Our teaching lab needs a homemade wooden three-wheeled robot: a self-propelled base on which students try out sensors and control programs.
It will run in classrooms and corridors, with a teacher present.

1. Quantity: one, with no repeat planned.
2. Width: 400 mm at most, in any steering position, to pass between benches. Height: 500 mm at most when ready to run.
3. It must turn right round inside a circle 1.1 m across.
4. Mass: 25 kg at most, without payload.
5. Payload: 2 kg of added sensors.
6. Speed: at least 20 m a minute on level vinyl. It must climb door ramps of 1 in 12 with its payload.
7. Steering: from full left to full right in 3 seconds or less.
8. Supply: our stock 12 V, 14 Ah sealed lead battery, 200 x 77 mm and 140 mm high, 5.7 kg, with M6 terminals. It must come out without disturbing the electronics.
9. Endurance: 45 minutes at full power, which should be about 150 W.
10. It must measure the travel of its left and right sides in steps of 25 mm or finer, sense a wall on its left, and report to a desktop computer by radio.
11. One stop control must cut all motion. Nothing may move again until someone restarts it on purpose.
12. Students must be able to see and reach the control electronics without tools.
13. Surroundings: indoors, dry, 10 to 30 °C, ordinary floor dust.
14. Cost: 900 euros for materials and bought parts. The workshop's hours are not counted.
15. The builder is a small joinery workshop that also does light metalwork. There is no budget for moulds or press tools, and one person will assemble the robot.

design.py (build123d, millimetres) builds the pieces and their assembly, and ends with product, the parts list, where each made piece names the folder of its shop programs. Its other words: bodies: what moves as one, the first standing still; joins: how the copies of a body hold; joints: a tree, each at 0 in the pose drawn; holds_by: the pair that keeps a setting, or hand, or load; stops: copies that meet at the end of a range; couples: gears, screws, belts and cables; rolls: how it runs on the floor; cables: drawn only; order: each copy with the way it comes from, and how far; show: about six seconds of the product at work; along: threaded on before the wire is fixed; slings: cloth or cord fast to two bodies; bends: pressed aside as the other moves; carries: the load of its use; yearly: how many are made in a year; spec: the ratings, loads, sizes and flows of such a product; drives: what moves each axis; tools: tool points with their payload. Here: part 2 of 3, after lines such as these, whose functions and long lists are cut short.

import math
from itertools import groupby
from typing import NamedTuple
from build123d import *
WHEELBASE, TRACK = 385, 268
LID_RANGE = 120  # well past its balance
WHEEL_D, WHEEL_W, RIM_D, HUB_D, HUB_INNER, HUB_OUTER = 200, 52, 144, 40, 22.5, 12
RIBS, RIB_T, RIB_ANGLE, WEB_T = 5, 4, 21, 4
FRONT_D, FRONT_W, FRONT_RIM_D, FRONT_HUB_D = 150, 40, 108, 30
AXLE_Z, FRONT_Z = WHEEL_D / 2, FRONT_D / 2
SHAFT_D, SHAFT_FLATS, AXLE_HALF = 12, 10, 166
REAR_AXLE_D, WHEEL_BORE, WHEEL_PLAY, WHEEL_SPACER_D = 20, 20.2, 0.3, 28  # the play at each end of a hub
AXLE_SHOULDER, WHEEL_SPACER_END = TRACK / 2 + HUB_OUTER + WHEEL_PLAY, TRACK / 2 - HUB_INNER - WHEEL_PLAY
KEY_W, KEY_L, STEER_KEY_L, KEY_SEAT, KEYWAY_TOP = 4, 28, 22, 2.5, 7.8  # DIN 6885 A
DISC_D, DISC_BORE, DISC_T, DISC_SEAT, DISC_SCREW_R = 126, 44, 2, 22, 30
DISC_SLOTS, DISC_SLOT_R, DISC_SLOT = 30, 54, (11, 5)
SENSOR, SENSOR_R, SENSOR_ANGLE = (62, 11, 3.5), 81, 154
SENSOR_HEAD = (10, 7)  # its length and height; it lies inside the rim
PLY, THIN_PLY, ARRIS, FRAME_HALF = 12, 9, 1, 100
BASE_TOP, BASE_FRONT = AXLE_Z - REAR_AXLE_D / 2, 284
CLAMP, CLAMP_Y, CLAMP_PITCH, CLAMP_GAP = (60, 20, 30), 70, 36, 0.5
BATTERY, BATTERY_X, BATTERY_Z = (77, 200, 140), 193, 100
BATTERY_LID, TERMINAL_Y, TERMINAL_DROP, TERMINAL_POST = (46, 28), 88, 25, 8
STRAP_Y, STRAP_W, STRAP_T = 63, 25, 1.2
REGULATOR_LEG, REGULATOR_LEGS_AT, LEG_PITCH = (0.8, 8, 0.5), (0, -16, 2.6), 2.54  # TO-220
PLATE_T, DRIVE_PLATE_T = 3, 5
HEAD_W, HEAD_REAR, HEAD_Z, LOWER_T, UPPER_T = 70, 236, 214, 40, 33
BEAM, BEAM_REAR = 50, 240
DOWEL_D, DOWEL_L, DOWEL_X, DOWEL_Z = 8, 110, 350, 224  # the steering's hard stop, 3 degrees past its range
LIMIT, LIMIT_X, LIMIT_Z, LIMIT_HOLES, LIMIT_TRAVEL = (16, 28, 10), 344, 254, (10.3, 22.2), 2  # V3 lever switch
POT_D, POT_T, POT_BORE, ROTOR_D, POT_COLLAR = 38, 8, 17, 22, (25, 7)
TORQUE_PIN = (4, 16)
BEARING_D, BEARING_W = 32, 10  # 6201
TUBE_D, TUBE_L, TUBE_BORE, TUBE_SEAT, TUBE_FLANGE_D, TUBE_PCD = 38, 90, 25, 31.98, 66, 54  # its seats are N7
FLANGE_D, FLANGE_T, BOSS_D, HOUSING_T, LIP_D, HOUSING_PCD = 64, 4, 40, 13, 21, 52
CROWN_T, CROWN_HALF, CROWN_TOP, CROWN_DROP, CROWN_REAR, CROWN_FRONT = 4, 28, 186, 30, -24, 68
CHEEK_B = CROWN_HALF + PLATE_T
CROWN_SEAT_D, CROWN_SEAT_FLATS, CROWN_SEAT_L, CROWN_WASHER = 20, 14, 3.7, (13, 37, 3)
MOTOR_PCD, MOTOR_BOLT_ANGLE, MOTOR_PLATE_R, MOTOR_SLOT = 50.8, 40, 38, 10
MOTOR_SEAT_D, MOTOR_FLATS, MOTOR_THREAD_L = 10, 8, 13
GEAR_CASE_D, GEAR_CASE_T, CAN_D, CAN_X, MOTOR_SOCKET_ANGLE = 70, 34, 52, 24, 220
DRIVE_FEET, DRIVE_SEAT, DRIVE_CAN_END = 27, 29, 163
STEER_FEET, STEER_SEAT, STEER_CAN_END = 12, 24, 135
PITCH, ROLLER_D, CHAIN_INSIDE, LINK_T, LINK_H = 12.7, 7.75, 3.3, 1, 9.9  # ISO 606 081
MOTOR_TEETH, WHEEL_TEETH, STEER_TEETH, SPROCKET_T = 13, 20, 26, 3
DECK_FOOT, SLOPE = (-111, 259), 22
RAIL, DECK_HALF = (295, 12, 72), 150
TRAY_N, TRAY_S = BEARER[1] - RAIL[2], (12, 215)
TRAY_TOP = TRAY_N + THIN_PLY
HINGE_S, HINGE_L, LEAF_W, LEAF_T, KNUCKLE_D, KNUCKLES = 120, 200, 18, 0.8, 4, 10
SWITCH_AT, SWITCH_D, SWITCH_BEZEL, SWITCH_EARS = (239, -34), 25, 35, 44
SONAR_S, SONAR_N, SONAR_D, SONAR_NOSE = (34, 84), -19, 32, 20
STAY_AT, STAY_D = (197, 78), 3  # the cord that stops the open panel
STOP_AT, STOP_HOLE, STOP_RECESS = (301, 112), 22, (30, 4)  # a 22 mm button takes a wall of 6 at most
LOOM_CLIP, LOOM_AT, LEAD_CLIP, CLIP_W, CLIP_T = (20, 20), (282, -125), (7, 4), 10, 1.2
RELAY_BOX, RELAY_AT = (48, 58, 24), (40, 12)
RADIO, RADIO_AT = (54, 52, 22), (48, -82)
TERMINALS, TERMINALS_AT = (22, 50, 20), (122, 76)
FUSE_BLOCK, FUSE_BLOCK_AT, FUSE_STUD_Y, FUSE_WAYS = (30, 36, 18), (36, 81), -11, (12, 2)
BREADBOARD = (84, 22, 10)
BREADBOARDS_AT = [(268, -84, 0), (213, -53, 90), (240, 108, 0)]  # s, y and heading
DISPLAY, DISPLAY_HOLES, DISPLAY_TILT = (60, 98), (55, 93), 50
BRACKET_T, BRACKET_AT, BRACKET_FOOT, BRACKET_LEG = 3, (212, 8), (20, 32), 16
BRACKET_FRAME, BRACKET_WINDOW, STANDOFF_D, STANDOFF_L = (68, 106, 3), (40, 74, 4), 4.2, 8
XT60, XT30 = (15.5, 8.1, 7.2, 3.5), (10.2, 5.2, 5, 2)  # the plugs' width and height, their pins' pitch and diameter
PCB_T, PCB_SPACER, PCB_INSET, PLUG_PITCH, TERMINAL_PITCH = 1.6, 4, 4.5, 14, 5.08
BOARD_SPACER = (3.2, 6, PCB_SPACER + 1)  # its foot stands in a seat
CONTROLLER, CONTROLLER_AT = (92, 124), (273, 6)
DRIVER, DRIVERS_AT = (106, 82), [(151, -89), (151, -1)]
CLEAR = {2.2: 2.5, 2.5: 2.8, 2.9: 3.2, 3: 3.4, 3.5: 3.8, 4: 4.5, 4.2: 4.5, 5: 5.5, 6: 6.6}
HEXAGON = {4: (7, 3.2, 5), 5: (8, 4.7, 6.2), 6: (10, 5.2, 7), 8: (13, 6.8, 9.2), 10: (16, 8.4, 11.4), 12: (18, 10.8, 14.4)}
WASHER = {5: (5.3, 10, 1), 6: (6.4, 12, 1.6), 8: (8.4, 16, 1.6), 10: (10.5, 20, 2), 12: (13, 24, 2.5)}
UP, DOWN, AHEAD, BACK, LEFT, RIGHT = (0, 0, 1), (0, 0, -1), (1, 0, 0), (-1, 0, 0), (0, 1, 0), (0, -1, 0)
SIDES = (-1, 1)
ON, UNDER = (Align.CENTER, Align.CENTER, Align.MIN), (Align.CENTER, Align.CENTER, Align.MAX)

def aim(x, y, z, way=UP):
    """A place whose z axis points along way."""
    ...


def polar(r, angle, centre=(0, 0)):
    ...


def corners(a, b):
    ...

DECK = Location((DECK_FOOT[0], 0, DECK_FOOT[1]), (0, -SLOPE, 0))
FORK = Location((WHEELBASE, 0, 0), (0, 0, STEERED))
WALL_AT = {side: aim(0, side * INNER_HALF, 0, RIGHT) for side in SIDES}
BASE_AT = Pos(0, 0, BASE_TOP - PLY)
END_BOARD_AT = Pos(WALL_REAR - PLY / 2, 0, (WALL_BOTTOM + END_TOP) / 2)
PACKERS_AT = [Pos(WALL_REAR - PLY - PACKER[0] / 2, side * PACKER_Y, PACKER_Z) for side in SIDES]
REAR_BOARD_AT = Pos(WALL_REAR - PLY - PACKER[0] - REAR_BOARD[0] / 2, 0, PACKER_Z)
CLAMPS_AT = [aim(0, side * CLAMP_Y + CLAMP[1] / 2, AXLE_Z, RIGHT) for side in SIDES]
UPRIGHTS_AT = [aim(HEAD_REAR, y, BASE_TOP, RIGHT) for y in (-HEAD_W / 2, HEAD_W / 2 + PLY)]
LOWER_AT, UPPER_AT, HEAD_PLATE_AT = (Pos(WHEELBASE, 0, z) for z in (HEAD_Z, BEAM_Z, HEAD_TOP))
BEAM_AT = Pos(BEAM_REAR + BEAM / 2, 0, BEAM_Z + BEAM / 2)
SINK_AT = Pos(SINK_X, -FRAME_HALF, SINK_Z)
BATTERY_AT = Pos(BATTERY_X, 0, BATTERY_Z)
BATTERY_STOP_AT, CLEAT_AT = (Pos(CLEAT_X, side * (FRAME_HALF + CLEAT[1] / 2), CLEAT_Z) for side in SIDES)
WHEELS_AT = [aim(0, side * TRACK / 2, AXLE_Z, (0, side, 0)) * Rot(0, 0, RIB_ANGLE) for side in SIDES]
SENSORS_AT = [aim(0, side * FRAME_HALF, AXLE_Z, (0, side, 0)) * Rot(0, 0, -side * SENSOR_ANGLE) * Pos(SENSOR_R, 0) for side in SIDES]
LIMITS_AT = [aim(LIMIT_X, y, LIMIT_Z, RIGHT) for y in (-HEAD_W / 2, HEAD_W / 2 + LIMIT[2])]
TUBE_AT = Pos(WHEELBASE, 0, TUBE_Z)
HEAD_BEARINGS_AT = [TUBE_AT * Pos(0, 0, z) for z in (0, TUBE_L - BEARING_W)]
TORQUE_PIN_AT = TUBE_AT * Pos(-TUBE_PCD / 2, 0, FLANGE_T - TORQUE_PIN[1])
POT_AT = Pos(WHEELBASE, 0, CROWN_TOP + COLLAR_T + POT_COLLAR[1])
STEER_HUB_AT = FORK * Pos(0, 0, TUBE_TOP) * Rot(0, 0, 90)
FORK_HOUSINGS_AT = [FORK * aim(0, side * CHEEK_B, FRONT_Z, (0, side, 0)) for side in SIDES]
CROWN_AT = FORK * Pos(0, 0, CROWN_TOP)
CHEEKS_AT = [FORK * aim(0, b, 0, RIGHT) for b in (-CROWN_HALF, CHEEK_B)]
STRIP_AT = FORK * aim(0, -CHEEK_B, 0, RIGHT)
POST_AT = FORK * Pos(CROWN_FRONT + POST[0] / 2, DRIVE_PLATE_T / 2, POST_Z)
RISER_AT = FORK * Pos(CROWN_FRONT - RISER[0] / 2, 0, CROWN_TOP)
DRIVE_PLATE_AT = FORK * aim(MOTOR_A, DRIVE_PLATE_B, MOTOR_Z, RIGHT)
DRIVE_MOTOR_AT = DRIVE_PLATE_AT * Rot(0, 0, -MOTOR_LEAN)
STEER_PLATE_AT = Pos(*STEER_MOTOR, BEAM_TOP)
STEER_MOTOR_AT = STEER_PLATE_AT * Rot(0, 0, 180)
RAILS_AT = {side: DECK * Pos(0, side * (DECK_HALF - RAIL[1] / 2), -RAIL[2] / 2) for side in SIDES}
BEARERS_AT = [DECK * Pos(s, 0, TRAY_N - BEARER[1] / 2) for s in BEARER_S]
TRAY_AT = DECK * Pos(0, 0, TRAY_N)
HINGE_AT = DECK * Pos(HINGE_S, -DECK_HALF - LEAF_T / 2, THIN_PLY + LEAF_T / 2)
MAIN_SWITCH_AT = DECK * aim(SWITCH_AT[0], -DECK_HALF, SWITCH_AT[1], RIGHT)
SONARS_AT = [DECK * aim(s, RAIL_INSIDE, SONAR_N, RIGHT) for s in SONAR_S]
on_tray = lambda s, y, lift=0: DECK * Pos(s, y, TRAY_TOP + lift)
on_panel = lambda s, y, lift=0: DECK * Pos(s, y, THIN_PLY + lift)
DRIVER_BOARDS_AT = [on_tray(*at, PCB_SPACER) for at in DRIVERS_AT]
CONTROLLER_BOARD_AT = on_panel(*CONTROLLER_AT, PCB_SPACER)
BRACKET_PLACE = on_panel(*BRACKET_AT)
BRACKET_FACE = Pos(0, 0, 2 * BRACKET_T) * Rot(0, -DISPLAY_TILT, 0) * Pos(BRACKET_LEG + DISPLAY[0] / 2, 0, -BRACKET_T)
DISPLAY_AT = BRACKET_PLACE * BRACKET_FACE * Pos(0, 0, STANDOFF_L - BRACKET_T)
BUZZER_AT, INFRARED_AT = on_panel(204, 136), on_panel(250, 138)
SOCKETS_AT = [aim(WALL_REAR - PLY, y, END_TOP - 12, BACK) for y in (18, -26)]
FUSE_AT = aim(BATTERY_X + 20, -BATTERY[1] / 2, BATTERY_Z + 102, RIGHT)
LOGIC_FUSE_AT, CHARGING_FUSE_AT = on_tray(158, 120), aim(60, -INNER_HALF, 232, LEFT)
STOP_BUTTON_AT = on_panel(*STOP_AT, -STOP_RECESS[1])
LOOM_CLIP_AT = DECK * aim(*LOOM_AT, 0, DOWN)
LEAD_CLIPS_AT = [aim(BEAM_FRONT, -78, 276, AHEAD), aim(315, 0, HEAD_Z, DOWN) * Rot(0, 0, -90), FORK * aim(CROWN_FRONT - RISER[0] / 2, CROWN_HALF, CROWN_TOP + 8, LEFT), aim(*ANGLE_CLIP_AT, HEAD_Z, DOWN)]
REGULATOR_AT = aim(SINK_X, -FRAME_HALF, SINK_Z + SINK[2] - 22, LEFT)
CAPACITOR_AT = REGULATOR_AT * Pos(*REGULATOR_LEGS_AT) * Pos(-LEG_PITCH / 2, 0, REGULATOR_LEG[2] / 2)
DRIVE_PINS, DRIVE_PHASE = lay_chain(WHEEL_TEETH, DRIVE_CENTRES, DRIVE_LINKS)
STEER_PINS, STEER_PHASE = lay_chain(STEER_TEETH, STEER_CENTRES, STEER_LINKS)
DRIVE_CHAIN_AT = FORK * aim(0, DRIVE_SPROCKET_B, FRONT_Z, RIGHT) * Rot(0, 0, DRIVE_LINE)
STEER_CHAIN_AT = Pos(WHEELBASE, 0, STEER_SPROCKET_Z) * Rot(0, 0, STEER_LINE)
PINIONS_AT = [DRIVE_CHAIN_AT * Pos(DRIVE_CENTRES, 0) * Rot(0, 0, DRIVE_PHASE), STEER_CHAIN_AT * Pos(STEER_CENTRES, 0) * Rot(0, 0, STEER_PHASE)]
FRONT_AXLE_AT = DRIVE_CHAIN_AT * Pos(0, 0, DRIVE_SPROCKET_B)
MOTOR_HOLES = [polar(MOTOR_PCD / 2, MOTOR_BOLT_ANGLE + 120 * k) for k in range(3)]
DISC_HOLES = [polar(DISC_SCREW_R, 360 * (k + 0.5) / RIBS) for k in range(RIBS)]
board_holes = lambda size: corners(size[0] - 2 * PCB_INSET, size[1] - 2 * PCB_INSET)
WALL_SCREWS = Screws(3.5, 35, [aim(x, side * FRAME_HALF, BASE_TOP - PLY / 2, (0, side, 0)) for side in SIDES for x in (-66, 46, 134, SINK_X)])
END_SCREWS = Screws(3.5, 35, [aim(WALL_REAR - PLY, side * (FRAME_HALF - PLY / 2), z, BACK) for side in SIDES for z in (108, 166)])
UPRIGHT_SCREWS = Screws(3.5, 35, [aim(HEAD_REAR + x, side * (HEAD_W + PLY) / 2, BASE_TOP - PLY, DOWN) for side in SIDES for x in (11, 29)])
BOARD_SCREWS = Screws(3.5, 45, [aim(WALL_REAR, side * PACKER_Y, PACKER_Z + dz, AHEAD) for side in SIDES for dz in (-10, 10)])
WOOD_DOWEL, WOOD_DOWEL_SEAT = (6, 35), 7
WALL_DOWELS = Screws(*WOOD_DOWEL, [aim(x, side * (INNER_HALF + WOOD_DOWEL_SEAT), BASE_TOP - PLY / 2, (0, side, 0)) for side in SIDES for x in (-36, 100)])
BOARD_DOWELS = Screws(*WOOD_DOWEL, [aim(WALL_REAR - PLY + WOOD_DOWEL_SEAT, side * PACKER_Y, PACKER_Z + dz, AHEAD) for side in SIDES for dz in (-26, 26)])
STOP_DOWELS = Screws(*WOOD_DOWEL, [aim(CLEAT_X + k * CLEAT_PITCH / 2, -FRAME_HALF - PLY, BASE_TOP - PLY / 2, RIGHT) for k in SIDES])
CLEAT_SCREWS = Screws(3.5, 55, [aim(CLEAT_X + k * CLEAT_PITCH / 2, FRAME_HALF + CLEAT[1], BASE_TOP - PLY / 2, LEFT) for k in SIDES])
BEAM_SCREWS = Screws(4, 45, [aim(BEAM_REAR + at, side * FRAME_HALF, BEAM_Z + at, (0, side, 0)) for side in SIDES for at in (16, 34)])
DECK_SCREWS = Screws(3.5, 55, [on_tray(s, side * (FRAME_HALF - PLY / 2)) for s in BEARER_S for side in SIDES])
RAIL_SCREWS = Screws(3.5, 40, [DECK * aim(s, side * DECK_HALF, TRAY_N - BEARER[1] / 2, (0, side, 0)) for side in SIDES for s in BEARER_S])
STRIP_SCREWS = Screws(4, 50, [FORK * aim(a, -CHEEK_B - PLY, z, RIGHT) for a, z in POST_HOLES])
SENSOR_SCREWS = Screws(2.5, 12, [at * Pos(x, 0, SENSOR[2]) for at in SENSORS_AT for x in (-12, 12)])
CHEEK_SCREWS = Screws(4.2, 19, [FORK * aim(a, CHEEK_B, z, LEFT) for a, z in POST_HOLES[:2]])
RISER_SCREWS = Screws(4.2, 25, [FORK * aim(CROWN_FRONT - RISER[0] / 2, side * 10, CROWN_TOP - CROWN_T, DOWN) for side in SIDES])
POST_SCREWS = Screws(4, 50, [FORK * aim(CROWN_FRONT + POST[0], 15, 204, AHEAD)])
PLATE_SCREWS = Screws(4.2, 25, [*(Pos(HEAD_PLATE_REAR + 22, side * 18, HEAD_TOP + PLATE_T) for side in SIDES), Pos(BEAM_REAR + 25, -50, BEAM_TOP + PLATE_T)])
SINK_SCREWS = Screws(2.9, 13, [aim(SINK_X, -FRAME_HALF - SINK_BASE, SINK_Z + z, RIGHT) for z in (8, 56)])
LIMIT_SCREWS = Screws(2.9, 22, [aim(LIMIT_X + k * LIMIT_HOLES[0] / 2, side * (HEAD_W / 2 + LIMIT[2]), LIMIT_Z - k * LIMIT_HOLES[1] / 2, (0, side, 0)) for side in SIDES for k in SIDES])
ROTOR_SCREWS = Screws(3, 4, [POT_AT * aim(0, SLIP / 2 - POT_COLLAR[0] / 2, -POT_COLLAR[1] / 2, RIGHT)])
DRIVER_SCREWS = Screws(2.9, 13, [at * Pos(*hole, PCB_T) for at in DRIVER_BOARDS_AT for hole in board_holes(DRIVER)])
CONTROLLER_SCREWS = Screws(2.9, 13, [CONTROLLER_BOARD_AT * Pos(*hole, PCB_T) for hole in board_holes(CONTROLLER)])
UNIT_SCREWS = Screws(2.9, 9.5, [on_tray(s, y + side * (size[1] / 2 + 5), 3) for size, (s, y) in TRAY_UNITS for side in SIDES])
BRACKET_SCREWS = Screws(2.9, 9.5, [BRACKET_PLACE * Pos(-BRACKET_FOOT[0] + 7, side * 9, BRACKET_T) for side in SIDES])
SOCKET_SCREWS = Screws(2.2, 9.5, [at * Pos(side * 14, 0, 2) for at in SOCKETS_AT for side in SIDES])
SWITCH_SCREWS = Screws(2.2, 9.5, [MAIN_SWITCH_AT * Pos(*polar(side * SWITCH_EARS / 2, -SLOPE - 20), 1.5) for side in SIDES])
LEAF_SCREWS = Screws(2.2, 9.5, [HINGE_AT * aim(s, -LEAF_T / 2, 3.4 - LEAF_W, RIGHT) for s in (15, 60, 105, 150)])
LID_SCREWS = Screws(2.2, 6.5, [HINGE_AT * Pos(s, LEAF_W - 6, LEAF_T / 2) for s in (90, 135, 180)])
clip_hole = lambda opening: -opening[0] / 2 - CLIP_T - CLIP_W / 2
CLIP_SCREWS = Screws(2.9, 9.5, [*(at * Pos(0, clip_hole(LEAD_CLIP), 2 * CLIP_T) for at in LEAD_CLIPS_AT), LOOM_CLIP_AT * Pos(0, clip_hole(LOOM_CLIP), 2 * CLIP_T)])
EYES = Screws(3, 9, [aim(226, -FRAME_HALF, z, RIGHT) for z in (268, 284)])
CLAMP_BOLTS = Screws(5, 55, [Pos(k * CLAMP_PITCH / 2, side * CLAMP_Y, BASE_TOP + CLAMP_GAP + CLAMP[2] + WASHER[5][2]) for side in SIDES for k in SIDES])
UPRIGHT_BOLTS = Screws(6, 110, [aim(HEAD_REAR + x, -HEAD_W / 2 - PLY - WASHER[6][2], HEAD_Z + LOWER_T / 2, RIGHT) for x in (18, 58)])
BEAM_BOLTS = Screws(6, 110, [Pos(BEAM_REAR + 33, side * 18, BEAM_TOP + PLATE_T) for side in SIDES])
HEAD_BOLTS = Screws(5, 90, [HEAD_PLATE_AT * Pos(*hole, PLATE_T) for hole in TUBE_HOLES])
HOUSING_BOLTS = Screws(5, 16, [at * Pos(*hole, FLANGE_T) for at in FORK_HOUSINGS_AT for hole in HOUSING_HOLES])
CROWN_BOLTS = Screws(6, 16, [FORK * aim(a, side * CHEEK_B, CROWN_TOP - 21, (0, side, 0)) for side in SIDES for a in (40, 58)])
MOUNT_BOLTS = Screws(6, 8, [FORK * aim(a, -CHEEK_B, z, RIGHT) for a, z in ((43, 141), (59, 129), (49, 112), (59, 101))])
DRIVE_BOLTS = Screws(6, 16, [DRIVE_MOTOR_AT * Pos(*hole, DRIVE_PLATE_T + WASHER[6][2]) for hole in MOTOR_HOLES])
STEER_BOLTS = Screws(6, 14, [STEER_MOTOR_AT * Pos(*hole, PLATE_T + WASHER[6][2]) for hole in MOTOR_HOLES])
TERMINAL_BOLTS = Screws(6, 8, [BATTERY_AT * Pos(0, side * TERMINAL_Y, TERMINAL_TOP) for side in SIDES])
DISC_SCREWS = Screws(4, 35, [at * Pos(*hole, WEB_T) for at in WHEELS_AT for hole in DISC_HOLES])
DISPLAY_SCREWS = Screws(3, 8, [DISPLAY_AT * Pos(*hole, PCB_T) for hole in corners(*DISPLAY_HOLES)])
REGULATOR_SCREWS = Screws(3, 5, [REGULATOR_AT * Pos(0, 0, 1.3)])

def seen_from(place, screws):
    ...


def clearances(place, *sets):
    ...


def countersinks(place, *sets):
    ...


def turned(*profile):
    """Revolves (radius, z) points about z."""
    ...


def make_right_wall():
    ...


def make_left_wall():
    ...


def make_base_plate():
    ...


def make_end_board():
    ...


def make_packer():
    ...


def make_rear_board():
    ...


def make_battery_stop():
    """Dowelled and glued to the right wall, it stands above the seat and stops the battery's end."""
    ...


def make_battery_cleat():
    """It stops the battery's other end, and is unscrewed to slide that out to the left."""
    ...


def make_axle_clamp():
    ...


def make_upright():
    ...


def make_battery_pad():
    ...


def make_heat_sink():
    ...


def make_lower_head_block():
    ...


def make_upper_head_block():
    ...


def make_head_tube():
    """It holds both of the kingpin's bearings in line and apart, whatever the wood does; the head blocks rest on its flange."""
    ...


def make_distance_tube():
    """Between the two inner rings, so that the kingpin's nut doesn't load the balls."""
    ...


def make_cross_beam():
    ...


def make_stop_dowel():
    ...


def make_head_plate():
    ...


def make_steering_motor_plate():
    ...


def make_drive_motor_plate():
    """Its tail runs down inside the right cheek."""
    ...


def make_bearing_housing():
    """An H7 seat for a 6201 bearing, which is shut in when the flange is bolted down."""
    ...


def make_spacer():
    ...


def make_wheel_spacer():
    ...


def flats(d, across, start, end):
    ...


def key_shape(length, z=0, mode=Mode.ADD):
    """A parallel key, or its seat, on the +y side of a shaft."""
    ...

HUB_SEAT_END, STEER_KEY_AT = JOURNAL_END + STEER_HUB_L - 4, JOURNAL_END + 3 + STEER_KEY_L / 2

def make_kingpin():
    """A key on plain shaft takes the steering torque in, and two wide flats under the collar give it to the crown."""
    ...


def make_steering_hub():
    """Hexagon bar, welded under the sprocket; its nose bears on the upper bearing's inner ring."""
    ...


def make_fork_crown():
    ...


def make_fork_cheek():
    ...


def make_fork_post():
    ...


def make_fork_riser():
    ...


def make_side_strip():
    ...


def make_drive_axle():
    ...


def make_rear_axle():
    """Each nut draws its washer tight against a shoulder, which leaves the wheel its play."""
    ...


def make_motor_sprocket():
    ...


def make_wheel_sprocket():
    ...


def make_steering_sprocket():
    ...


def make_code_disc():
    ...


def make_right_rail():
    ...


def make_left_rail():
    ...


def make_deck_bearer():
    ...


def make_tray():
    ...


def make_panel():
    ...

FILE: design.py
def make_display_bracket():
    """A foot, one bend, and a sloping leg that widens into a frame behind the display."""
    (foot, width), t = BRACKET_FOOT, BRACKET_T
    with BuildPart() as bracket:
        Box(foot, width, t, align=(Align.MAX, Align.CENTER, Align.MIN))
        with BuildSketch(Plane.YZ):
            Rectangle(width, t, align=(Align.CENTER, Align.MIN))
        revolve(axis=Axis((0, 0, 2 * t), RIGHT), revolution_arc=DISPLAY_TILT)
        with BuildSketch(Plane(BRACKET_FACE)):
            RectangleRounded(*BRACKET_FRAME)
            Rectangle(BRACKET_LEG + DISPLAY[0] / 2, width, align=(Align.MAX, Align.CENTER))
            RectangleRounded(*BRACKET_WINDOW, mode=Mode.SUBTRACT)
            with Locations(*corners(*DISPLAY_HOLES)):
                Circle(STANDOFF_D / 2, mode=Mode.SUBTRACT)
        extrude(amount=-t)
        clearances(BRACKET_PLACE, BRACKET_SCREWS)
    return bracket.part


def make_board(size):
    with BuildPart() as board:
        with BuildSketch():
            Rectangle(*size)
            with Locations(*board_holes(size)):
                Circle(CLEAR[2.9] / 2, mode=Mode.SUBTRACT)
        extrude(amount=PCB_T)
    return board.part


def make_controller_board():
    return make_board(CONTROLLER)


def make_driver_board():
    return make_board(DRIVER)


# ---- Bought wheels, motors and chains
def make_tyre(d, width, rim_d):
    with BuildPart() as tyre:
        with BuildSketch(Plane.XZ) as section:
            with Locations(((d + rim_d) / 4, 0)):
                Rectangle((d - rim_d) / 2, width)
            fillet(section.vertices().group_by(Axis.X)[-1], 5)
            fillet(section.vertices().group_by(Axis.X)[0], 1.5)
        revolve(axis=Axis.Z)
    return tyre.part


def ribs(hub_r, rim_r, low, high_at_hub, high_at_rim):
    for k in range(RIBS):
        with BuildSketch(Plane.XZ.rotated((0, 0, 360 * k / RIBS))) as rib:
            Polygon((hub_r - 1, low), (rim_r + 1, low), (rim_r + 1, high_at_rim), (hub_r - 1, high_at_hub), align=None)
        extrude(rib.sketch, amount=RIB_T / 2, both=True)


def make_rear_wheel():
    """The moulded centre, its outer face toward +z. The fitter drills its web between the ribs, with the code disc as the template."""
    bore, hub, rim, side = WHEEL_BORE / 2, HUB_D / 2, RIM_D / 2, WHEEL_W / 2 - 1.5
    with BuildPart() as wheel:
        turned((bore, -HUB_INNER), (hub, -HUB_INNER), (hub, 0), (rim - 7, 0), (rim - 6, 1 - side), (rim - 1, -side), (rim, 1 - side), (rim, side - 1), (rim - 1, side), (rim - 2.5, side), (rim - 3, side - 3), (rim - 6, side - 3), (rim - 8, WEB_T), (hub + 1, WEB_T), (hub, HUB_OUTER + 4), (hub - 3, HUB_OUTER + 4), (hub - 4, HUB_OUTER), (bore, HUB_OUTER))
        ribs(hub, rim - 6, 2 - DISC_SEAT, HUB_OUTER + 3, side - 5)
        with Locations(*DISC_HOLES):
            Hole(CLEAR[4] / 2)
    return wheel.part


def make_front_wheel():
    bore, hub, rim, side = SHAFT_D / 2 + 0.02, FRONT_HUB_D / 2, FRONT_RIM_D / 2, FRONT_W / 2
    half = [(bore, side), (hub, side), (hub + 1, 2), (rim - 6, 2), (rim - 5, side - 1), (rim, side - 1)]
    with BuildPart() as wheel:
        turned(*((r, -z) for r, z in half), *reversed(half))
        ribs(hub, rim - 5, 6 - side, side - 6, side - 6)
        with Locations((0, SHAFT_D / 2)):  # keyway to DIN 6885
            Box(KEY_W + 0.04, 3.6, FRONT_W, mode=Mode.SUBTRACT)
    return wheel.part


def make_key(length):
    with BuildPart() as key:
        key_shape(length)
    return key.part


def make_motor(feet, seat, can_end):
    """A wiper-type worm gear motor: its three feet end on z = 0, its shaft is on z, its can runs along -y."""
    r, back, nose = GEAR_CASE_D / 2, -feet - GEAR_CASE_T, seat - 6
    across = Plane.XZ.shift_origin((CAN_X, 0, -feet - GEAR_CASE_T / 2))
    with BuildPart() as motor:
        turned((0, back), (r, back), (r, -feet - 4), (r - 4, -feet), (14, 2 - feet), (9.5, -2), (9.5, nose), (0, nose))
        with PolarLocations(0, 3, MOTOR_BOLT_ANGLE):
            with Locations((MOTOR_PCD / 2, 0)):
                Cylinder(6.5, feet + 4, align=UNDER)
            with Locations((MOTOR_PCD / 4, 0, -5)):
                Box(MOTOR_PCD / 2, 3, feet - 4, align=UNDER)
        for start, end, d in ((-28, 30, 20), (-34, -28, 12), (26, 44, 32), (44, 49, CAN_D + 1), (can_end - 4, can_end, 18)):  # worm tube, end-play plug, neck, flange, end bearing
            with BuildSketch(across.offset(start)):
                Circle(d / 2)
            extrude(amount=end - start)
        with BuildSketch(across.offset(49)):
            Circle(CAN_D / 2)
        can = extrude(amount=can_end - 53, mode=Mode.PRIVATE)
        add(can.fillet(6, [can.edges().filter_by(GeomType.CIRCLE).sort_by(Axis.Y)[0]]))
        with Locations(Rot(0, 0, MOTOR_SOCKET_ANGLE) * Pos(r, 0, back + 12)):  # two-pole socket
            Box(12, 16, 12)
        with Locations(*MOTOR_HOLES):
            Hole(3, 12)
        with Locations((0, 0, nose)):
            Hole(SHAFT_D / 2 + 0.03, nose + 40)
    return motor.part


def make_gear_cover():
    r = GEAR_CASE_D / 2
    with BuildPart() as cover:
        turned((0, -8), (r - 4, -8), (r - 1, -2), (r + 1, -2), (r + 1, 0), (0, 0))
    return cover.part


def make_motor_shaft(seat):
    """From the shoulder that its sprocket sits on, which stands seat above the motor's feet."""
    flat, end = SPROCKET_T - 0.5, SPROCKET_T + MOTOR_THREAD_L
    with BuildPart() as shaft:
        turned((0, -seat - 40), (SHAFT_D / 2, -seat - 40), (SHAFT_D / 2, 0), (MOTOR_SEAT_D / 2, 0), (MOTOR_SEAT_D / 2, flat), (4, flat), (4, end - 1), (3, end), (0, end))
        flats(MOTOR_SEAT_D, MOTOR_FLATS + 0.1, 0, flat)
    return shaft.part


def make_chain(pins):
    """Inner and outer links in turn, with the sprocket's face on z = 0."""
    middle = Plane.XY.offset(SPROCKET_T / 2)
    with BuildSketch() as plate:
        with Locations((0, 0), (PITCH, 0)):
            Circle(LINK_H / 2)
        Rectangle(PITCH, LINK_H - 3, align=(Align.MIN, Align.CENTER))
    links = [Location(a, math.degrees(math.atan2(b[1] - a[1], b[0] - a[0]))) for a, b in zip(pins, pins[1:] + pins[:1])]
    with BuildPart() as chain:
        with Locations(*(middle.location * Pos(*pin) for pin in pins)):
            Cylinder(ROLLER_D / 2, CHAIN_INSIDE)
            Cylinder(1.8, CHAIN_INSIDE + 4 * LINK_T + 2)
        for layer, offset in ((0, CHAIN_INSIDE / 2), (1, CHAIN_INSIDE / 2 + LINK_T + 0.1)):
            with BuildSketch(middle.offset(offset), middle.offset(-offset - LINK_T)):
                with Locations(*links[layer::2]):
                    add(plate.sketch)
            extrude(amount=LINK_T)
    return chain.part


def make_ring(bore, d, width):
    with BuildPart() as ring:
        Cylinder(d / 2, width, align=ON)
        Hole(bore / 2)
    return ring.part


# ---- Bought electrics
def make_battery_case():
    with BuildPart() as case:
        fillet(Box(*BATTERY, align=ON).edges(), 4)
        with Locations((0, 0, BATTERY[2])):
            Box(BATTERY_LID[0], BATTERY[1], BATTERY_LID[1], align=UNDER, mode=Mode.SUBTRACT)
    return case.part


def make_battery_lid():
    """The dark top with a terminal well at each end."""
    floor = BATTERY[2] - TERMINAL_DROP
    with BuildPart() as lid:
        with Locations((0, 0, BATTERY[2])):
            Box(BATTERY_LID[0], BATTERY[1], BATTERY_LID[1], align=UNDER)
        for side in SIDES:
            with Locations((0, side * TERMINAL_Y, floor)):
                Box(BATTERY_LID[0] - 4, BATTERY[1] - 2 * TERMINAL_Y, TERMINAL_DROP, align=ON, mode=Mode.SUBTRACT)
                Cylinder(7, TERMINAL_POST, align=ON)
                with Locations((0, 0, TERMINAL_POST)):
                    Hole(3, 10)
    return lid.part


def make_strap():
    """Webbing round the battery and the base plate, its cam buckle at the back."""
    low, high = BASE_TOP - PLY - BATTERY_Z, BATTERY[2]
    with BuildPart() as strap:
        with BuildSketch(Plane.XZ):
            with Locations((0, (low + high) / 2)):
                RectangleRounded(BATTERY[0] + 2 * STRAP_T, high - low + 2 * STRAP_T, 4 + STRAP_T)
                RectangleRounded(BATTERY[0], high - low, 4, mode=Mode.SUBTRACT)
        extrude(amount=STRAP_W / 2, both=True)
        with Locations((-BATTERY[0] / 2 - 5, 0, 100)):
            Box(9, STRAP_W + 6, 30)
    return strap.part


def make_fuse_holder():
    with BuildPart() as holder:
        fillet(Box(30, 16, 12, align=ON).edges().filter_by(Axis.X), 3)
        with Locations((0, 0, 6)):
            Cylinder(4, 42, rotation=(0, 90, 0))
    return holder.part


def make_main_switch():
    with BuildPart() as switch:
        turned((0, -28), (SWITCH_D / 2 - 0.1, -28), (SWITCH_D / 2 - 0.1, 0), (SWITCH_BEZEL / 2, 0), (SWITCH_BEZEL / 2, 3), (SWITCH_BEZEL / 2 - 2, 5), (SWITCH_BEZEL / 2 - 4, 5), (SWITCH_BEZEL / 2 - 5, 4), (0, 4))
        with BuildSketch():
            SlotOverall(SWITCH_EARS + 7, 7, rotation=-SLOPE - 20)
        extrude(amount=1.5)
        with Locations((0, 0, 4)):
            Box(7, 20, 6, rotation=(0, 0, -SLOPE), align=ON)
        with Locations((0, -6, -28), (0, 6, -28)):  # M5 studs for ring lugs
            Cylinder(2.5, 10, align=UNDER)
        clearances(MAIN_SWITCH_AT, SWITCH_SCREWS)
    return switch.part


def make_stop_button():
    with BuildPart() as button:
        turned((0, -34), (9.5, -34), (9.5, -18), (STOP_HOLE / 2, -18), (STOP_HOLE / 2, 0), (14.5, 0), (14.5, 6), (8, 8), (8, 14), (15, 15), (15, 20), (10, 24), (0, 25))
        with Locations((0, -5, -34), (0, 5, -34)):
            Box(6.3, 0.8, 6, align=UNDER)
    return button.part


def eared_box(size):
    """A case with a screw ear at each end."""
    fillet(Box(*size, align=ON).edges().filter_by(Axis.Z), 2)
    with BuildSketch() as ears:
        SlotOverall(size[1] + 20, 12, rotation=90)
        with Locations(*((0, side * (size[1] / 2 + 5)) for side in SIDES)):
            Circle(CLEAR[2.9] / 2, mode=Mode.SUBTRACT)
    extrude(ears.sketch, amount=3)


def make_main_relay():
    with BuildPart() as relay:
        eared_box(RELAY_BOX)
        with Locations((0, -RELAY_BOX[1] / 2, RELAY_BOX[2])):
            Box(RELAY_BOX[0], 24, 16, mode=Mode.SUBTRACT)
        for k, tab in enumerate(((6.3, 0.8), (6.3, 0.8), (9.5, 1.2), (9.5, 1.2))):  # two for the coil, two for the load
            with Locations((RELAY_BOX[0] / 2 + 4, 12 * (k - 1.5), 10)):
                Box(8, *tab)
    return relay.part


def make_fuse_block():
    """One M5 stud feeds two blade fuses, and each has its own 6.3 tab."""
    with BuildPart() as block:
        eared_box(FUSE_BLOCK)
        with Locations((0, FUSE_STUD_Y, FUSE_BLOCK[2])):
            Cylinder(2.5, 8, align=ON)
        with Locations(*((0, y, FUSE_BLOCK[2]) for y in FUSE_WAYS)):
            Box(19, 5, 7, align=ON)
        with Locations(*((FUSE_BLOCK[0] / 2 + 4, y, 10) for y in FUSE_WAYS)):
            Box(8, 6.3, 0.8)
    return block.part


def make_radio():
    with BuildPart() as radio:
        eared_box(RADIO)
        with Locations((-4, -8, RADIO[2])):
            Cylinder(9, 7, align=ON)
            Hole(6, 7)
    return radio.part


def make_terminal_block():
    with BuildPart() as block:
        eared_box(TERMINALS)
        with Locations((0, 0, TERMINALS[2])):
            with GridLocations(12, 12, 2, 4):
                Hole(2.5, 6)
        for side in SIDES:
            with Locations(aim(side * TERMINALS[0] / 2, 0, 9, (side, 0, 0))):
                with GridLocations(12, 1, 4, 1):
                    Hole(3, 5)
    return block.part


def make_sonar():
    with BuildPart() as sonar:
        turned((0, -RAIL[1] + 1), (SONAR_NOSE / 2 - 2, -RAIL[1] + 1), (SONAR_NOSE / 2 - 2, -RAIL[1] - 1), (SONAR_NOSE / 2 - 0.05, -RAIL[1] - 1), (SONAR_NOSE / 2 - 0.05, 0), (SONAR_D / 2, 0), (SONAR_D / 2, 4), (SONAR_D / 2 - 2, 5), (SONAR_D / 2 - 2, 24), (SONAR_D / 2 - 5, 26), (0, 26))
        with Locations((4, 16, 18)):
            Box(22, 14, 15)
    return sonar.part


def make_wheel_sensor():
    """A flat carrier behind the tyre, and a head that stands up to the code disc."""
    with BuildPart() as sensor:
        Box(*SENSOR, align=ON)
        with Locations(((SENSOR_HEAD[0] - SENSOR[0]) / 2, 0)):
            Box(SENSOR_HEAD[0], SENSOR[1], SENSOR_HEAD[1], align=ON)
        with Locations((DISC_SLOT_R - SENSOR_R, 0, SENSOR_HEAD[1])):
            Hole(2.5, 1)
        countersinks(SENSORS_AT[0], SENSOR_SCREWS)
    return sensor.part


def make_limit_switch():
    with BuildPart() as switch:
        with BuildSketch():
            RectangleRounded(LIMIT[0], LIMIT[1], 2)
            with Locations(*((k * LIMIT_HOLES[0] / 2, -k * LIMIT_HOLES[1] / 2) for k in SIDES)):
                Circle(1.55, mode=Mode.SUBTRACT)
        extrude(amount=LIMIT[2])
        with BuildSketch(Plane.XY.offset(1)):  # two tabs
            with Locations((-LIMIT[0] / 2 - 3, -4), (-LIMIT[0] / 2 - 3, 4)):
                Rectangle(6, 0.8)
        extrude(amount=LIMIT[2] - 2)
    return switch.part


def make_limit_lever():
    """The switch's spring lever, which the fork's riser presses in at the end of the steering's range."""
    root, tip = LIMIT[0] / 2, WHEELBASE - CROWN_HALF - LIMIT_X + LIMIT_TRAVEL
    with BuildPart() as lever:
        with BuildSketch(Plane.XY.offset(1)):
            Polygon((root, 12), (root, 8), (tip - 0.5, -15), (tip, -15), (root + 0.5, 8), (root + 0.5, 12), align=None)
        extrude(amount=LIMIT[2] - 2)
    return lever.part


def make_potentiometer():
    """It rides on its rotor, so the kingpin centres it; a pin in the fork of its arm keeps it from turning."""
    reach = TUBE_PCD / 2
    with BuildPart() as pot:
        Cylinder(POT_D / 2, POT_T, align=ON)
        with BuildSketch(Plane.XY.offset(2)):
            Rectangle(reach + 5, 10, align=(Align.MAX, Align.CENTER))
            with Locations((-reach - 3, 0)):
                SlotCenterToCenter(10, TORQUE_PIN[0] + 0.1, mode=Mode.SUBTRACT)
        extrude(amount=3)
        Hole(ROTOR_D / 2 + 0.05)
    return pot.part


def make_potentiometer_rotor():
    """A sleeve that slides down onto the kingpin's collar; its set screw makes it turn with it."""
    bore, r, collar, foot, lip = POT_BORE / 2, ROTOR_D / 2, POT_COLLAR[0] / 2, -POT_COLLAR[1], POT_T + 0.05
    with BuildPart() as rotor:
        turned((bore + 0.5, foot), (collar, foot), (collar, -0.05), (r, -0.05), (r, lip), (collar, lip), (collar, lip + 1), (bore, lip + 1), (bore, foot + 0.5))
        with seen_from(POT_AT, ROTOR_SCREWS):
            Hole(ROTOR_SCREWS.d / 2, ROTOR_SCREWS.length + 1)
    return rotor.part


def make_regulator():  # TO-220
    with BuildPart() as regulator:
        with Locations((0, -5)):
            Box(10, 15.5, 1.3, align=ON)
        with Locations((0, -8.2)):
            Box(10, 9, 4.5, align=ON)
        with Locations(REGULATOR_LEGS_AT):
            with GridLocations(LEG_PITCH, 1, 3, 1):
                Box(*REGULATOR_LEG)
        Hole(1.8)
    return regulator.part


def make_regulator_capacitor():
    """Its two leads lie on the regulator's input and ground legs, and its body stands off them."""
    with BuildPart() as capacitor:
        with GridLocations(LEG_PITCH, 1, 2, 1):
            Box(0.5, 3, 0.5, align=ON)
            with Locations((0, 1.25)):
                Box(0.5, 0.5, 3, align=ON)
        with Locations((0, 1.25, 3)):
            Box(5, 3, 4, align=ON)
    return capacitor.part


def make_socket(plug):
    """Its mouth faces -y, and its live contacts are sleeves. The groove for the plug's shroud has two cut corners: only its own plug goes in, and only one way round."""
    width, height, pitch, pin = plug
    with BuildPart() as socket:
        Box(width + 4.5, 14, height + 4, align=ON)
        with BuildSketch():
            SlotOverall(35, 8)
            with Locations((-14, 0), (14, 0)):
                Circle(CLEAR[2.2] / 2, mode=Mode.SUBTRACT)
        extrude(amount=2)
        mouth = Plane(aim(0, -7, height / 2 + 2, RIGHT))
        for shroud, mode in ((0, Mode.SUBTRACT), (0.8, Mode.ADD)):
            with BuildSketch(mouth) as outline:
                Rectangle(width - 2 * shroud, height - 2 * shroud)
                chamfer(outline.vertices().group_by(Axis.X)[0], height / 4)
            extrude(amount=-6, mode=mode)
        with Locations(mouth), GridLocations(pitch, 1, 2, 1):
            Hole(pin / 2, 12)
    return socket.part


def make_breadboard():
    with BuildPart() as strip:
        fillet(Box(*BREADBOARD, align=ON).edges().filter_by(Axis.Z), 1.5)
        with BuildSketch(Plane.XY.offset(BREADBOARD[2])):
            with GridLocations(2.54, 2.54, 30, 5):
                Rectangle(1, 1)
        extrude(amount=-2, mode=Mode.SUBTRACT)
    return strip.part


def make_display():
    with BuildPart() as display:
        Box(*DISPLAY, PCB_T, align=ON)
        Box(40, DISPLAY[1] - 1, 11, align=ON)
        with Locations((0, 0, 11)):
            Box(26, 77, 1.6, mode=Mode.SUBTRACT)
        with Locations(*corners(*DISPLAY_HOLES)):
            Hole(CLEAR[2.9] / 2)
    return display.part


def make_buzzer():
    with BuildPart() as buzzer:
        Cylinder(11, 18, align=ON)
        fillet(buzzer.edges().group_by(Axis.Z)[-1], 2)
        with Locations((0, 0, 18)):
            Hole(2, 3)
    return buzzer.part


def make_infrared_ranger():
    with BuildPart() as ranger:
        Box(30, 14, 16, align=ON)
        with Locations(*(aim(side * 9, 7, 9, LEFT) for side in SIDES)):
            Cylinder(4, 4, align=ON)
    return ranger.part


def make_hinge_leaf(moving):
    """Half of a piano hinge along x."""
    step, heading = HINGE_L / KNUCKLES, 0 if moving else -90
    with BuildPart() as leaf:
        with BuildSketch(Plane.YZ):
            Rectangle(LEAF_W, LEAF_T, rotation=heading, align=(Align.MIN, Align.CENTER))
        extrude(amount=HINGE_L)
        for k in range(KNUCKLES):
            own = k % 2 == moving
            with BuildSketch(Plane.YZ.offset(k * step + (0.1 if own else -0.1))):
                Circle(KNUCKLE_D / 2 + (0 if own else 0.2))
            extrude(amount=step - 0.2 if own else step + 0.2, mode=Mode.ADD if own else Mode.SUBTRACT)
        with BuildSketch(Plane.YZ.offset(0.1)):  # the pin
            Circle(1.05 if moving else 1)
        extrude(amount=HINGE_L - 0.2, mode=Mode.SUBTRACT if moving else Mode.ADD)
        clearances(HINGE_AT, LID_SCREWS if moving else LEAF_SCREWS)
    return leaf.part


def make_cable_clip(opening):
    """A nylon P-clip whose leads run along x."""
    width, height = opening
    with BuildPart() as clip:
        with BuildSketch(Plane.YZ):
            Rectangle(CLIP_W / 2 - clip_hole(opening), 2 * CLIP_T, align=(Align.MAX, Align.MIN))
            with Locations((0, CLIP_T + height / 2)):
                RectangleRounded(width + 2 * CLIP_T, height + 2 * CLIP_T, 1.5 + CLIP_T)
                RectangleRounded(width, height, 1.5, mode=Mode.SUBTRACT)
        extrude(amount=CLIP_W / 2, both=True)
        with Locations((0, clip_hole(opening))):
            Hole(CLEAR[CLIP_SCREWS.d] / 2)
    return clip.part


def make_stay_cord():
    """Knotted under the tray and over the panel, and taut when that is fully open; shut, its bight hangs behind the battery."""
    knot, ends, low, high = 3.2, (TRAY_N - 2.7, THIN_PLY + 2.7), TRAY_TOP + 8, -10
    arm, hinge = STAY_AT[1] + DECK_HALF + LEAF_T / 2, THIN_PLY + LEAF_T / 2
    lifted = polar(hinge, LID_RANGE - 90, polar(arm, LID_RANGE))
    length = math.dist(lifted, (arm, TRAY_TOP - hinge)) + TRAY_TOP - ends[0] + ends[1]

    def route(drop):
        edge = TRAY_S[1] - STAY_AT[0] + 10, low
        down = polar(drop, 270 - SLOPE, edge)
        across = polar(14, -SLOPE, down)
        up = polar((high - across[1]) / math.cos(math.radians(SLOPE)), 90 - SLOPE, across)
        with BuildLine(Plane.XZ) as line:
            FilletPolyline((0, ends[0]), (0, low), edge, down, across, up, (0, high), (0, ends[1]), radius=6)
        return line.wire()

    path = route(100 + (length - route(100).length) / 2)
    with BuildPart() as cord:
        with BuildSketch(Plane.XY.offset(ends[0])):
            Circle(STAY_D / 2)
        sweep(path=path)
        with Locations(*((0, 0, n) for n in ends)):
            Sphere(knot)
    return cord.part


# ---- Standard fasteners
def cross_recess(d, top):
    with Locations((0, 0, top)):
        for turn in (0, 90):
            Box(1.1 * d, 0.22 * d, 0.7 * d, rotation=(0, 0, turn), mode=Mode.SUBTRACT)

def make_wood_screw(screws):
    d, length, _ = screws
    with BuildPart() as screw:
        turned((0, -length), (0.1, -length), (d / 2, 1.2 * d - length), (d / 2, -d / 2), (d, 0), (0, 0))
        cross_recess(d, 0)
    return screw.part


def make_pan_screw(screws, tapping=True):
    d, length, _ = screws
    head, high, tip = 0.95 * d, 0.8 * d, (0.1 * d, 0.8 * d) if tapping else (0.38 * d, 0.12 * d)
    with BuildPart() as screw:
        turned((0, -length), (tip[0], -length), (d / 2, tip[1] - length), (d / 2, 0), (head, 0), (head, 0.55 * high), (0.65 * head, high), (0, high))
        cross_recess(d, high)
    return screw.part


def hexagon(across, height):
    with BuildSketch() as outline:
        RegularPolygon(across / 2, 6, major_radius=False)
    extrude(outline.sketch, amount=height)
    with BuildSketch(Plane.XZ) as crown:
        Polygon((0, 0), (across / 2, 0), (0.6 * across, 0.08 * across), (0.6 * across, height - 0.08 * across), (across / 2, height), (0, height), align=None)
    revolve(crown.sketch, Axis.Z, mode=Mode.INTERSECT)


def make_bolt(screws):
    d, length, _ = screws
    with BuildPart() as bolt:
        hexagon(HEXAGON[d][0], {5: 3.5, 6: 4}[d])
        turned((0, -length), (d / 2 - 0.6, -length), (d / 2, 0.6 - length), (d / 2, 0), (0, 0))
    return bolt.part


def make_cap_screw(screws):
    d, length, _ = screws
    with BuildPart() as screw:
        turned((0, -length), (d / 2 - 0.6, -length), (d / 2, 0.6 - length), (d / 2, 0), (0.85 * d, 0), (0.85 * d, 0.9 * d), (0.77 * d, d), (0, d))
        with BuildSketch(Plane.XY.offset(d)):
            RegularPolygon(0.4 * d, 6, major_radius=False)
        extrude(amount=-0.55 * d, mode=Mode.SUBTRACT)
    return screw.part


def make_set_screw(screws):
    d, length, _ = screws
    with BuildPart() as screw:
        turned((0, -length), (0.38 * d, -length), (d / 2, 0.12 * d - length), (d / 2, 0), (0, 0))
        with BuildSketch():
            RegularPolygon(d / 4, 6, major_radius=False)
        extrude(amount=-d / 2, mode=Mode.SUBTRACT)
    return screw.part


def make_lock_nut(d):
    across, height, overall = HEXAGON[d]
    with BuildPart() as nut:
        hexagon(across, height)
        with Locations((0, 0, height)):
            Cone(0.47 * across, 0.4 * across, overall - height, align=ON)
        Hole(d / 2)
    return nut.part


def make_pin(d, length, lead):
    with BuildPart() as pin:
        Cylinder(d / 2, length, align=ON)
        chamfer(pin.edges().filter_by(GeomType.CIRCLE), lead)
    return pin.part


def make_screw_eye():
    d, length, _ = EYES
    with BuildPart() as eye:
        turned((0, -length), (0.3, -length), (d / 2, 3 - length), (d / 2, 2), (0, 2))
        with Locations((0, 0, 9.5)):
            Torus(8, 1.2, rotation=(90, 0, 0))
    return eye.part


def behind(screws, grip):
    """The places where the bolts come out of what they hold, facing away from their heads."""
    return [at * Pos(0, 0, -grip) * Rot(180, 0, 0) for at in screws.places]


def under(screws, depth):
    return [at * Pos(0, 0, -depth) for at in screws.places]


CLAMP_GRIP = WASHER[5][2] + CLAMP[2] + CLAMP_GAP + PLY
UPRIGHT_GRIP = WASHER[6][2] + HEAD_W + 2 * PLY
BEAM_GRIP = PLATE_T + BEAM + LOWER_T
HEAD_GRIP = FLANGE_T + PLATE_T + UPPER_T + LOWER_T
DISC_GRIP = WEB_T + DISC_SEAT + DISC_T

if __name__ == "__main__":
    packer, clamp, upright, bearer, cheek = make_packer(), make_axle_clamp(), make_upright(), make_deck_bearer(), make_fork_cheek()
    housing, spacer, pinion, disc, driver = make_bearing_housing(), make_spacer(), make_motor_sprocket(), make_code_disc(), make_driver_board()
    rear_wheel, rear_tyre = make_rear_wheel(), make_tyre(WHEEL_D, WHEEL_W, RIM_D)
    outer_ring, inner_ring = make_ring(19, BEARING_D, BEARING_W), make_ring(SHAFT_D, 18.4, BEARING_W)
    cover, sonar, sensor, limit, wheel_spacer = make_gear_cover(), make_sonar(), make_wheel_sensor(), make_limit_switch(), make_wheel_spacer()
    lever, breadboard, eye, board_spacer = make_limit_lever(), make_breadboard(), make_screw_eye(), make_ring(*BOARD_SPACER)
    fuse_holder, lead_clip = make_fuse_holder(), make_cable_clip(LEAD_CLIP)
    disc_spacer, standoff = make_ring(4.3, 8, DISC_SEAT), make_ring(DISPLAY_SCREWS.d, STANDOFF_D, STANDOFF_L)
    wood_dowel = make_pin(WOOD_DOWEL[0] - 0.1, WOOD_DOWEL[1], 1)  # its flutes are left off
    washer = {d: make_ring(*size) for d, size in WASHER.items()}
    lock_nut = {d: make_lock_nut(d) for d in HEXAGON}
    wood = lambda screws: [at * piece for piece in [make_wood_screw(screws)] for at in screws.places]
    pan = lambda screws, tapping=True: [at * piece for piece in [make_pan_screw(screws, tapping)] for at in screws.places]
    bolts = lambda screws: [at * piece for piece in [make_bolt(screws)] for at in screws.places]
    caps = lambda screws: [at * piece for piece in [make_cap_screw(screws)] for at in screws.places]
    bearing_places = HEAD_BEARINGS_AT + FORK_HOUSINGS_AT
    big_washers = [*(aim(0, side * AXLE_SHOULDER, AXLE_Z, (0, side, 0)) for side in SIDES), DRIVE_CHAIN_AT * Pos(0, 0, SPROCKET_T)]
    under_crown, over_hub = FORK * aim(0, 0, CROWN_TOP - CROWN_T, DOWN), STEER_CHAIN_AT * Pos(0, 0, SPROCKET_T)
    big_nuts = [*(at * Pos(0, 0, WASHER[12][2]) for at in big_washers), under_crown * Pos(0, 0, CROWN_WASHER[2])]
    assembly = Compound(children=[
        BASE_AT * make_base_plate(),  # Base plate-1
        WALL_AT[-1] * make_right_wall(),  # Right wall-1
        WALL_AT[1] * make_left_wall(),  # Left wall-1
        END_BOARD_AT * make_end_board(),  # End board-1
        *[at * packer for at in PACKERS_AT],  # Packer
        REAR_BOARD_AT * make_rear_board(),  # Rear board-1
        *[at * upright for at in UPRIGHTS_AT],  # Upright
        LOWER_AT * make_lower_head_block(),  # Lower head block-1
        UPPER_AT * make_upper_head_block(),  # Upper head block-1
        BEAM_AT * make_cross_beam(),  # Cross beam-1
        aim(DOWEL_X, 0, DOWEL_Z, RIGHT) * make_stop_dowel(),  # Stop dowel-1
        HEAD_PLATE_AT * make_head_plate(),  # Head plate-1
        STEER_PLATE_AT * make_steering_motor_plate(),  # Steering motor plate-1
        TUBE_AT * make_head_tube(),  # Head tube-1
        TUBE_AT * Pos(0, 0, BEARING_W) * make_distance_tube(),  # Distance tube-1
        TORQUE_PIN_AT * make_pin(*TORQUE_PIN, 0.4),  # Torque pin-1
        *[at * housing for at in FORK_HOUSINGS_AT],  # Bearing housing
        *[at * outer_ring for at in bearing_places],  # Bearing outer ring
        *[at * inner_ring for at in bearing_places],  # Bearing inner ring
        *[FRONT_AXLE_AT * Pos(0, 0, z) * spacer for z in (-CHEEK_B, FRONT_W / 2, CHEEK_B + BEARING_W)],  # Spacer
        CROWN_AT * make_kingpin(),  # Kingpin-1
        CROWN_AT * Pos(0, 0, STEER_KEY_AT) * make_key(STEER_KEY_L),  # Steering key-1
        STEER_HUB_AT * make_steering_hub(),  # Steering hub-1
        CROWN_AT * make_fork_crown(),  # Fork crown-1
        *[at * cheek for at in CHEEKS_AT],  # Fork cheek
        POST_AT * make_fork_post(),  # Fork post-1
        RISER_AT * make_fork_riser(),  # Fork riser-1
        STRIP_AT * make_side_strip(),  # Side strip-1
        DRIVE_PLATE_AT * make_drive_motor_plate(),  # Drive motor plate-1
        FRONT_AXLE_AT * make_drive_axle(),  # Drive axle-1
        FRONT_AXLE_AT * make_key(KEY_L),  # Key-1
        FRONT_AXLE_AT * make_front_wheel(),  # Front wheel-1
        FRONT_AXLE_AT * make_tyre(FRONT_D, FRONT_W - 2, FRONT_RIM_D),  # Front tyre-1
        DRIVE_MOTOR_AT * make_motor(DRIVE_FEET, DRIVE_SEAT, DRIVE_CAN_END),  # Drive motor-1
        DRIVE_MOTOR_AT * Pos(0, 0, -DRIVE_FEET - GEAR_CASE_T) * cover,  # Drive motor cover-1
        PINIONS_AT[0] * make_motor_shaft(DRIVE_SEAT),  # Drive motor shaft-1
        STEER_MOTOR_AT * make_motor(STEER_FEET, STEER_SEAT, STEER_CAN_END),  # Steering motor-1
        STEER_MOTOR_AT * Pos(0, 0, -STEER_FEET - GEAR_CASE_T) * cover,  # Steering motor cover-1
        PINIONS_AT[1] * make_motor_shaft(STEER_SEAT),  # Steering motor shaft-1
        *[at * pinion for at in PINIONS_AT],  # Motor sprocket
        DRIVE_CHAIN_AT * make_wheel_sprocket(),  # Wheel sprocket-1
        STEER_CHAIN_AT * make_steering_sprocket(),  # Steering sprocket-1
        DRIVE_CHAIN_AT * make_chain(DRIVE_PINS),  # Drive chain-1
        STEER_CHAIN_AT * make_chain(STEER_PINS),  # Steering chain-1
        aim(0, 0, AXLE_Z, RIGHT) * make_rear_axle(),  # Rear axle-1
        *[at * clamp for at in CLAMPS_AT],  # Axle clamp
        *[aim(0, side * FRAME_HALF, AXLE_Z, (0, side, 0)) * wheel_spacer for side in SIDES],  # Wheel spacer
        *[at * rear_wheel for at in WHEELS_AT],  # Rear wheel
        *[at * rear_tyre for at in WHEELS_AT],  # Rear tyre
        *[at * Pos(0, 0, -DISC_SEAT - DISC_T) * disc for at in WHEELS_AT],  # Code disc
        *[at * disc_spacer for at in under(DISC_SCREWS, WEB_T + DISC_SEAT)],  # Disc spacer
        *[at * sensor for at in SENSORS_AT],  # Wheel sensor
        *[at * bearer for at in BEARERS_AT],  # Deck bearer
        TRAY_AT * make_tray(),  # Tray-1
        RAILS_AT[-1] * make_right_rail(),  # Right rail-1
        RAILS_AT[1] * make_left_rail(),  # Left rail-1
        DECK * make_panel(),  # Panel-1
        HINGE_AT * make_hinge_leaf(False),  # Fixed leaf-1
        HINGE_AT * make_hinge_leaf(True),  # Moving leaf-1
        Pos(BATTERY_X, 0, BASE_TOP) * make_battery_pad(),  # Battery pad-1
        BATTERY_STOP_AT * make_battery_stop(),  # Battery stop-1
        CLEAT_AT * make_battery_cleat(),  # Battery cleat-1
        BATTERY_AT * make_battery_case(),  # Battery-1
        BATTERY_AT * make_battery_lid(),  # Battery lid-1
        BATTERY_AT * Pos(0, STRAP_Y) * make_strap(),  # Battery strap-1
        FUSE_AT * fuse_holder,  # Fuse holder-1
        LOGIC_FUSE_AT * fuse_holder,  # Logic fuse holder-1
        CHARGING_FUSE_AT * fuse_holder,  # Charging fuse holder-1
        MAIN_SWITCH_AT * make_main_switch(),  # Main switch-1
        STOP_BUTTON_AT * make_stop_button(),  # Stop button-1
        on_panel(*STOP_AT, -THIN_PLY - 5) * make_ring(STOP_HOLE, 29, 5),  # Stop button nut-1
        DECK * Pos(*STAY_AT) * make_stay_cord(),  # Stay cord-1
        on_tray(*RELAY_AT) * make_main_relay(),  # Main relay-1
        on_tray(*RADIO_AT) * make_radio(),  # Radio modem-1
        on_tray(*TERMINALS_AT) * make_terminal_block(),  # Terminal block-1
        on_tray(*FUSE_BLOCK_AT) * make_fuse_block(),  # Fuse block-1
        *[at * driver for at in DRIVER_BOARDS_AT],  # Driver board
        CONTROLLER_BOARD_AT * make_controller_board(),  # Controller board-1
        BRACKET_PLACE * make_display_bracket(),  # Display bracket-1
        DISPLAY_AT * make_display(),  # Display-1
        *[on_panel(s, y) * Rot(0, 0, heading) * breadboard for s, y, heading in BREADBOARDS_AT],  # Breadboard
        BUZZER_AT * make_buzzer(),  # Buzzer-1
        INFRARED_AT * make_infrared_ranger(),  # Infrared ranger-1
        *[at * sonar for at in SONARS_AT],  # Sonar
        *[at * limit for at in LIMITS_AT],  # Limit switch
        *[at * lever for at in LIMITS_AT],  # Limit switch lever
        POT_AT * make_potentiometer(),  # Potentiometer-1
        POT_AT * make_potentiometer_rotor(),  # Potentiometer rotor-1
        ROTOR_SCREWS.places[0] * make_set_screw(ROTOR_SCREWS),  # Rotor screw-1
        SINK_AT * make_heat_sink(),  # Heat sink-1
        REGULATOR_AT * make_regulator(),  # Regulator-1
        CAPACITOR_AT * make_regulator_capacitor(),  # Regulator capacitor-1
        SOCKETS_AT[0] * make_socket(XT60),  # Charging socket-1
        SOCKETS_AT[1] * make_socket(XT30),  # Service socket-1
        *[at * eye for at in EYES.places],  # Cable eye
        *[at * lead_clip for at in LEAD_CLIPS_AT],  # Lead clip
        LOOM_CLIP_AT * make_cable_clip(LOOM_CLIP),  # Loom clip-1
        *[at * board_spacer for screws in (DRIVER_SCREWS, CONTROLLER_SCREWS) for at in under(screws, PCB_T + BOARD_SPACER[2])],  # Board spacer
        *[at * standoff for at in under(DISPLAY_SCREWS, PCB_T + STANDOFF_L)],  # Display standoff
        *[at * wood_dowel for dowels in (WALL_DOWELS, BOARD_DOWELS, STOP_DOWELS) for at in under(dowels, dowels.length)],  # Wood dowel
        *wood(WALL_SCREWS),  # Wall screw
        *wood(END_SCREWS),  # End board screw
        *wood(UPRIGHT_SCREWS),  # Upright screw
        *wood(BOARD_SCREWS),  # Rear board screw
        *wood(CLEAT_SCREWS),  # Cleat screw
        *wood(BEAM_SCREWS),  # Beam screw
        *wood(DECK_SCREWS),  # Deck screw
        *wood(RAIL_SCREWS),  # Rail screw
        *wood(STRIP_SCREWS),  # Strip screw
        *wood(POST_SCREWS),  # Post screw
        *wood(SENSOR_SCREWS),  # Sensor screw
        *pan(CHEEK_SCREWS),  # Cheek screw
        *pan(RISER_SCREWS),  # Riser screw
        *pan(PLATE_SCREWS),  # Plate screw
        *pan(SINK_SCREWS),  # Sink screw
        *pan(LIMIT_SCREWS),  # Limit switch screw
        *pan(DRIVER_SCREWS),  # Driver screw
        *pan(CONTROLLER_SCREWS),  # Controller screw
        *pan(UNIT_SCREWS),  # Tray screw
        *pan(BRACKET_SCREWS),  # Bracket screw
        *pan(SOCKET_SCREWS),  # Socket screw
        *pan(SWITCH_SCREWS),  # Switch screw
        *pan(LEAF_SCREWS),  # Hinge screw
        *pan(LID_SCREWS),  # Panel screw
        *pan(CLIP_SCREWS),  # Clip screw
        *pan(DISC_SCREWS, False),  # Disc screw
        *pan(DISPLAY_SCREWS, False),  # Display screw
        *pan(REGULATOR_SCREWS, False),  # Regulator screw
        *bolts(CLAMP_BOLTS),  # Clamp bolt
        *bolts(UPRIGHT_BOLTS),  # Upright bolt
        *bolts(BEAM_BOLTS),  # Beam bolt
        *bolts(CROWN_BOLTS),  # Crown bolt
        *bolts(MOUNT_BOLTS),  # Motor plate bolt
        *bolts(DRIVE_BOLTS),  # Drive motor bolt
        *bolts(STEER_BOLTS),  # Steering motor bolt
        *bolts(TERMINAL_BOLTS),  # Terminal bolt
        *caps(HEAD_BOLTS),  # Head bolt
        *caps(HOUSING_BOLTS),  # Housing bolt
        *[at * washer[5] for at in under(CLAMP_BOLTS, WASHER[5][2]) + behind(CLAMP_BOLTS, CLAMP_GRIP)],  # M5 washer
        *[at * washer[6] for at in under(UPRIGHT_BOLTS, WASHER[6][2]) + behind(UPRIGHT_BOLTS, UPRIGHT_GRIP) + behind(BEAM_BOLTS, BEAM_GRIP) + under(DRIVE_BOLTS, WASHER[6][2]) + under(STEER_BOLTS, WASHER[6][2])],  # M6 washer
        *[at * Pos(0, 0, SPROCKET_T) * washer[8] for at in PINIONS_AT],  # M8 washer
        over_hub * washer[10],  # M10 washer-1
        *[at * washer[12] for at in big_washers],  # M12 washer
        under_crown * make_ring(*CROWN_WASHER),  # Crown washer-1
        *[at * lock_nut[4] for at in behind(DISC_SCREWS, DISC_GRIP)],  # M4 lock nut
        *[at * lock_nut[5] for at in behind(CLAMP_BOLTS, CLAMP_GRIP + WASHER[5][2]) + behind(HEAD_BOLTS, HEAD_GRIP) + behind(HOUSING_BOLTS, FLANGE_T + PLATE_T)],  # M5 lock nut
        *[at * lock_nut[6] for at in behind(UPRIGHT_BOLTS, UPRIGHT_GRIP + WASHER[6][2]) + behind(BEAM_BOLTS, BEAM_GRIP + WASHER[6][2]) + behind(CROWN_BOLTS, PLATE_T + CROWN_T)],  # M6 lock nut
        *[at * Pos(0, 0, SPROCKET_T + WASHER[8][2]) * lock_nut[8] for at in PINIONS_AT],  # M8 lock nut
        over_hub * Pos(0, 0, WASHER[10][2]) * lock_nut[10],  # M10 lock nut-1
        *[at * lock_nut[12] for at in big_nuts],  # M12 lock nut
    ])
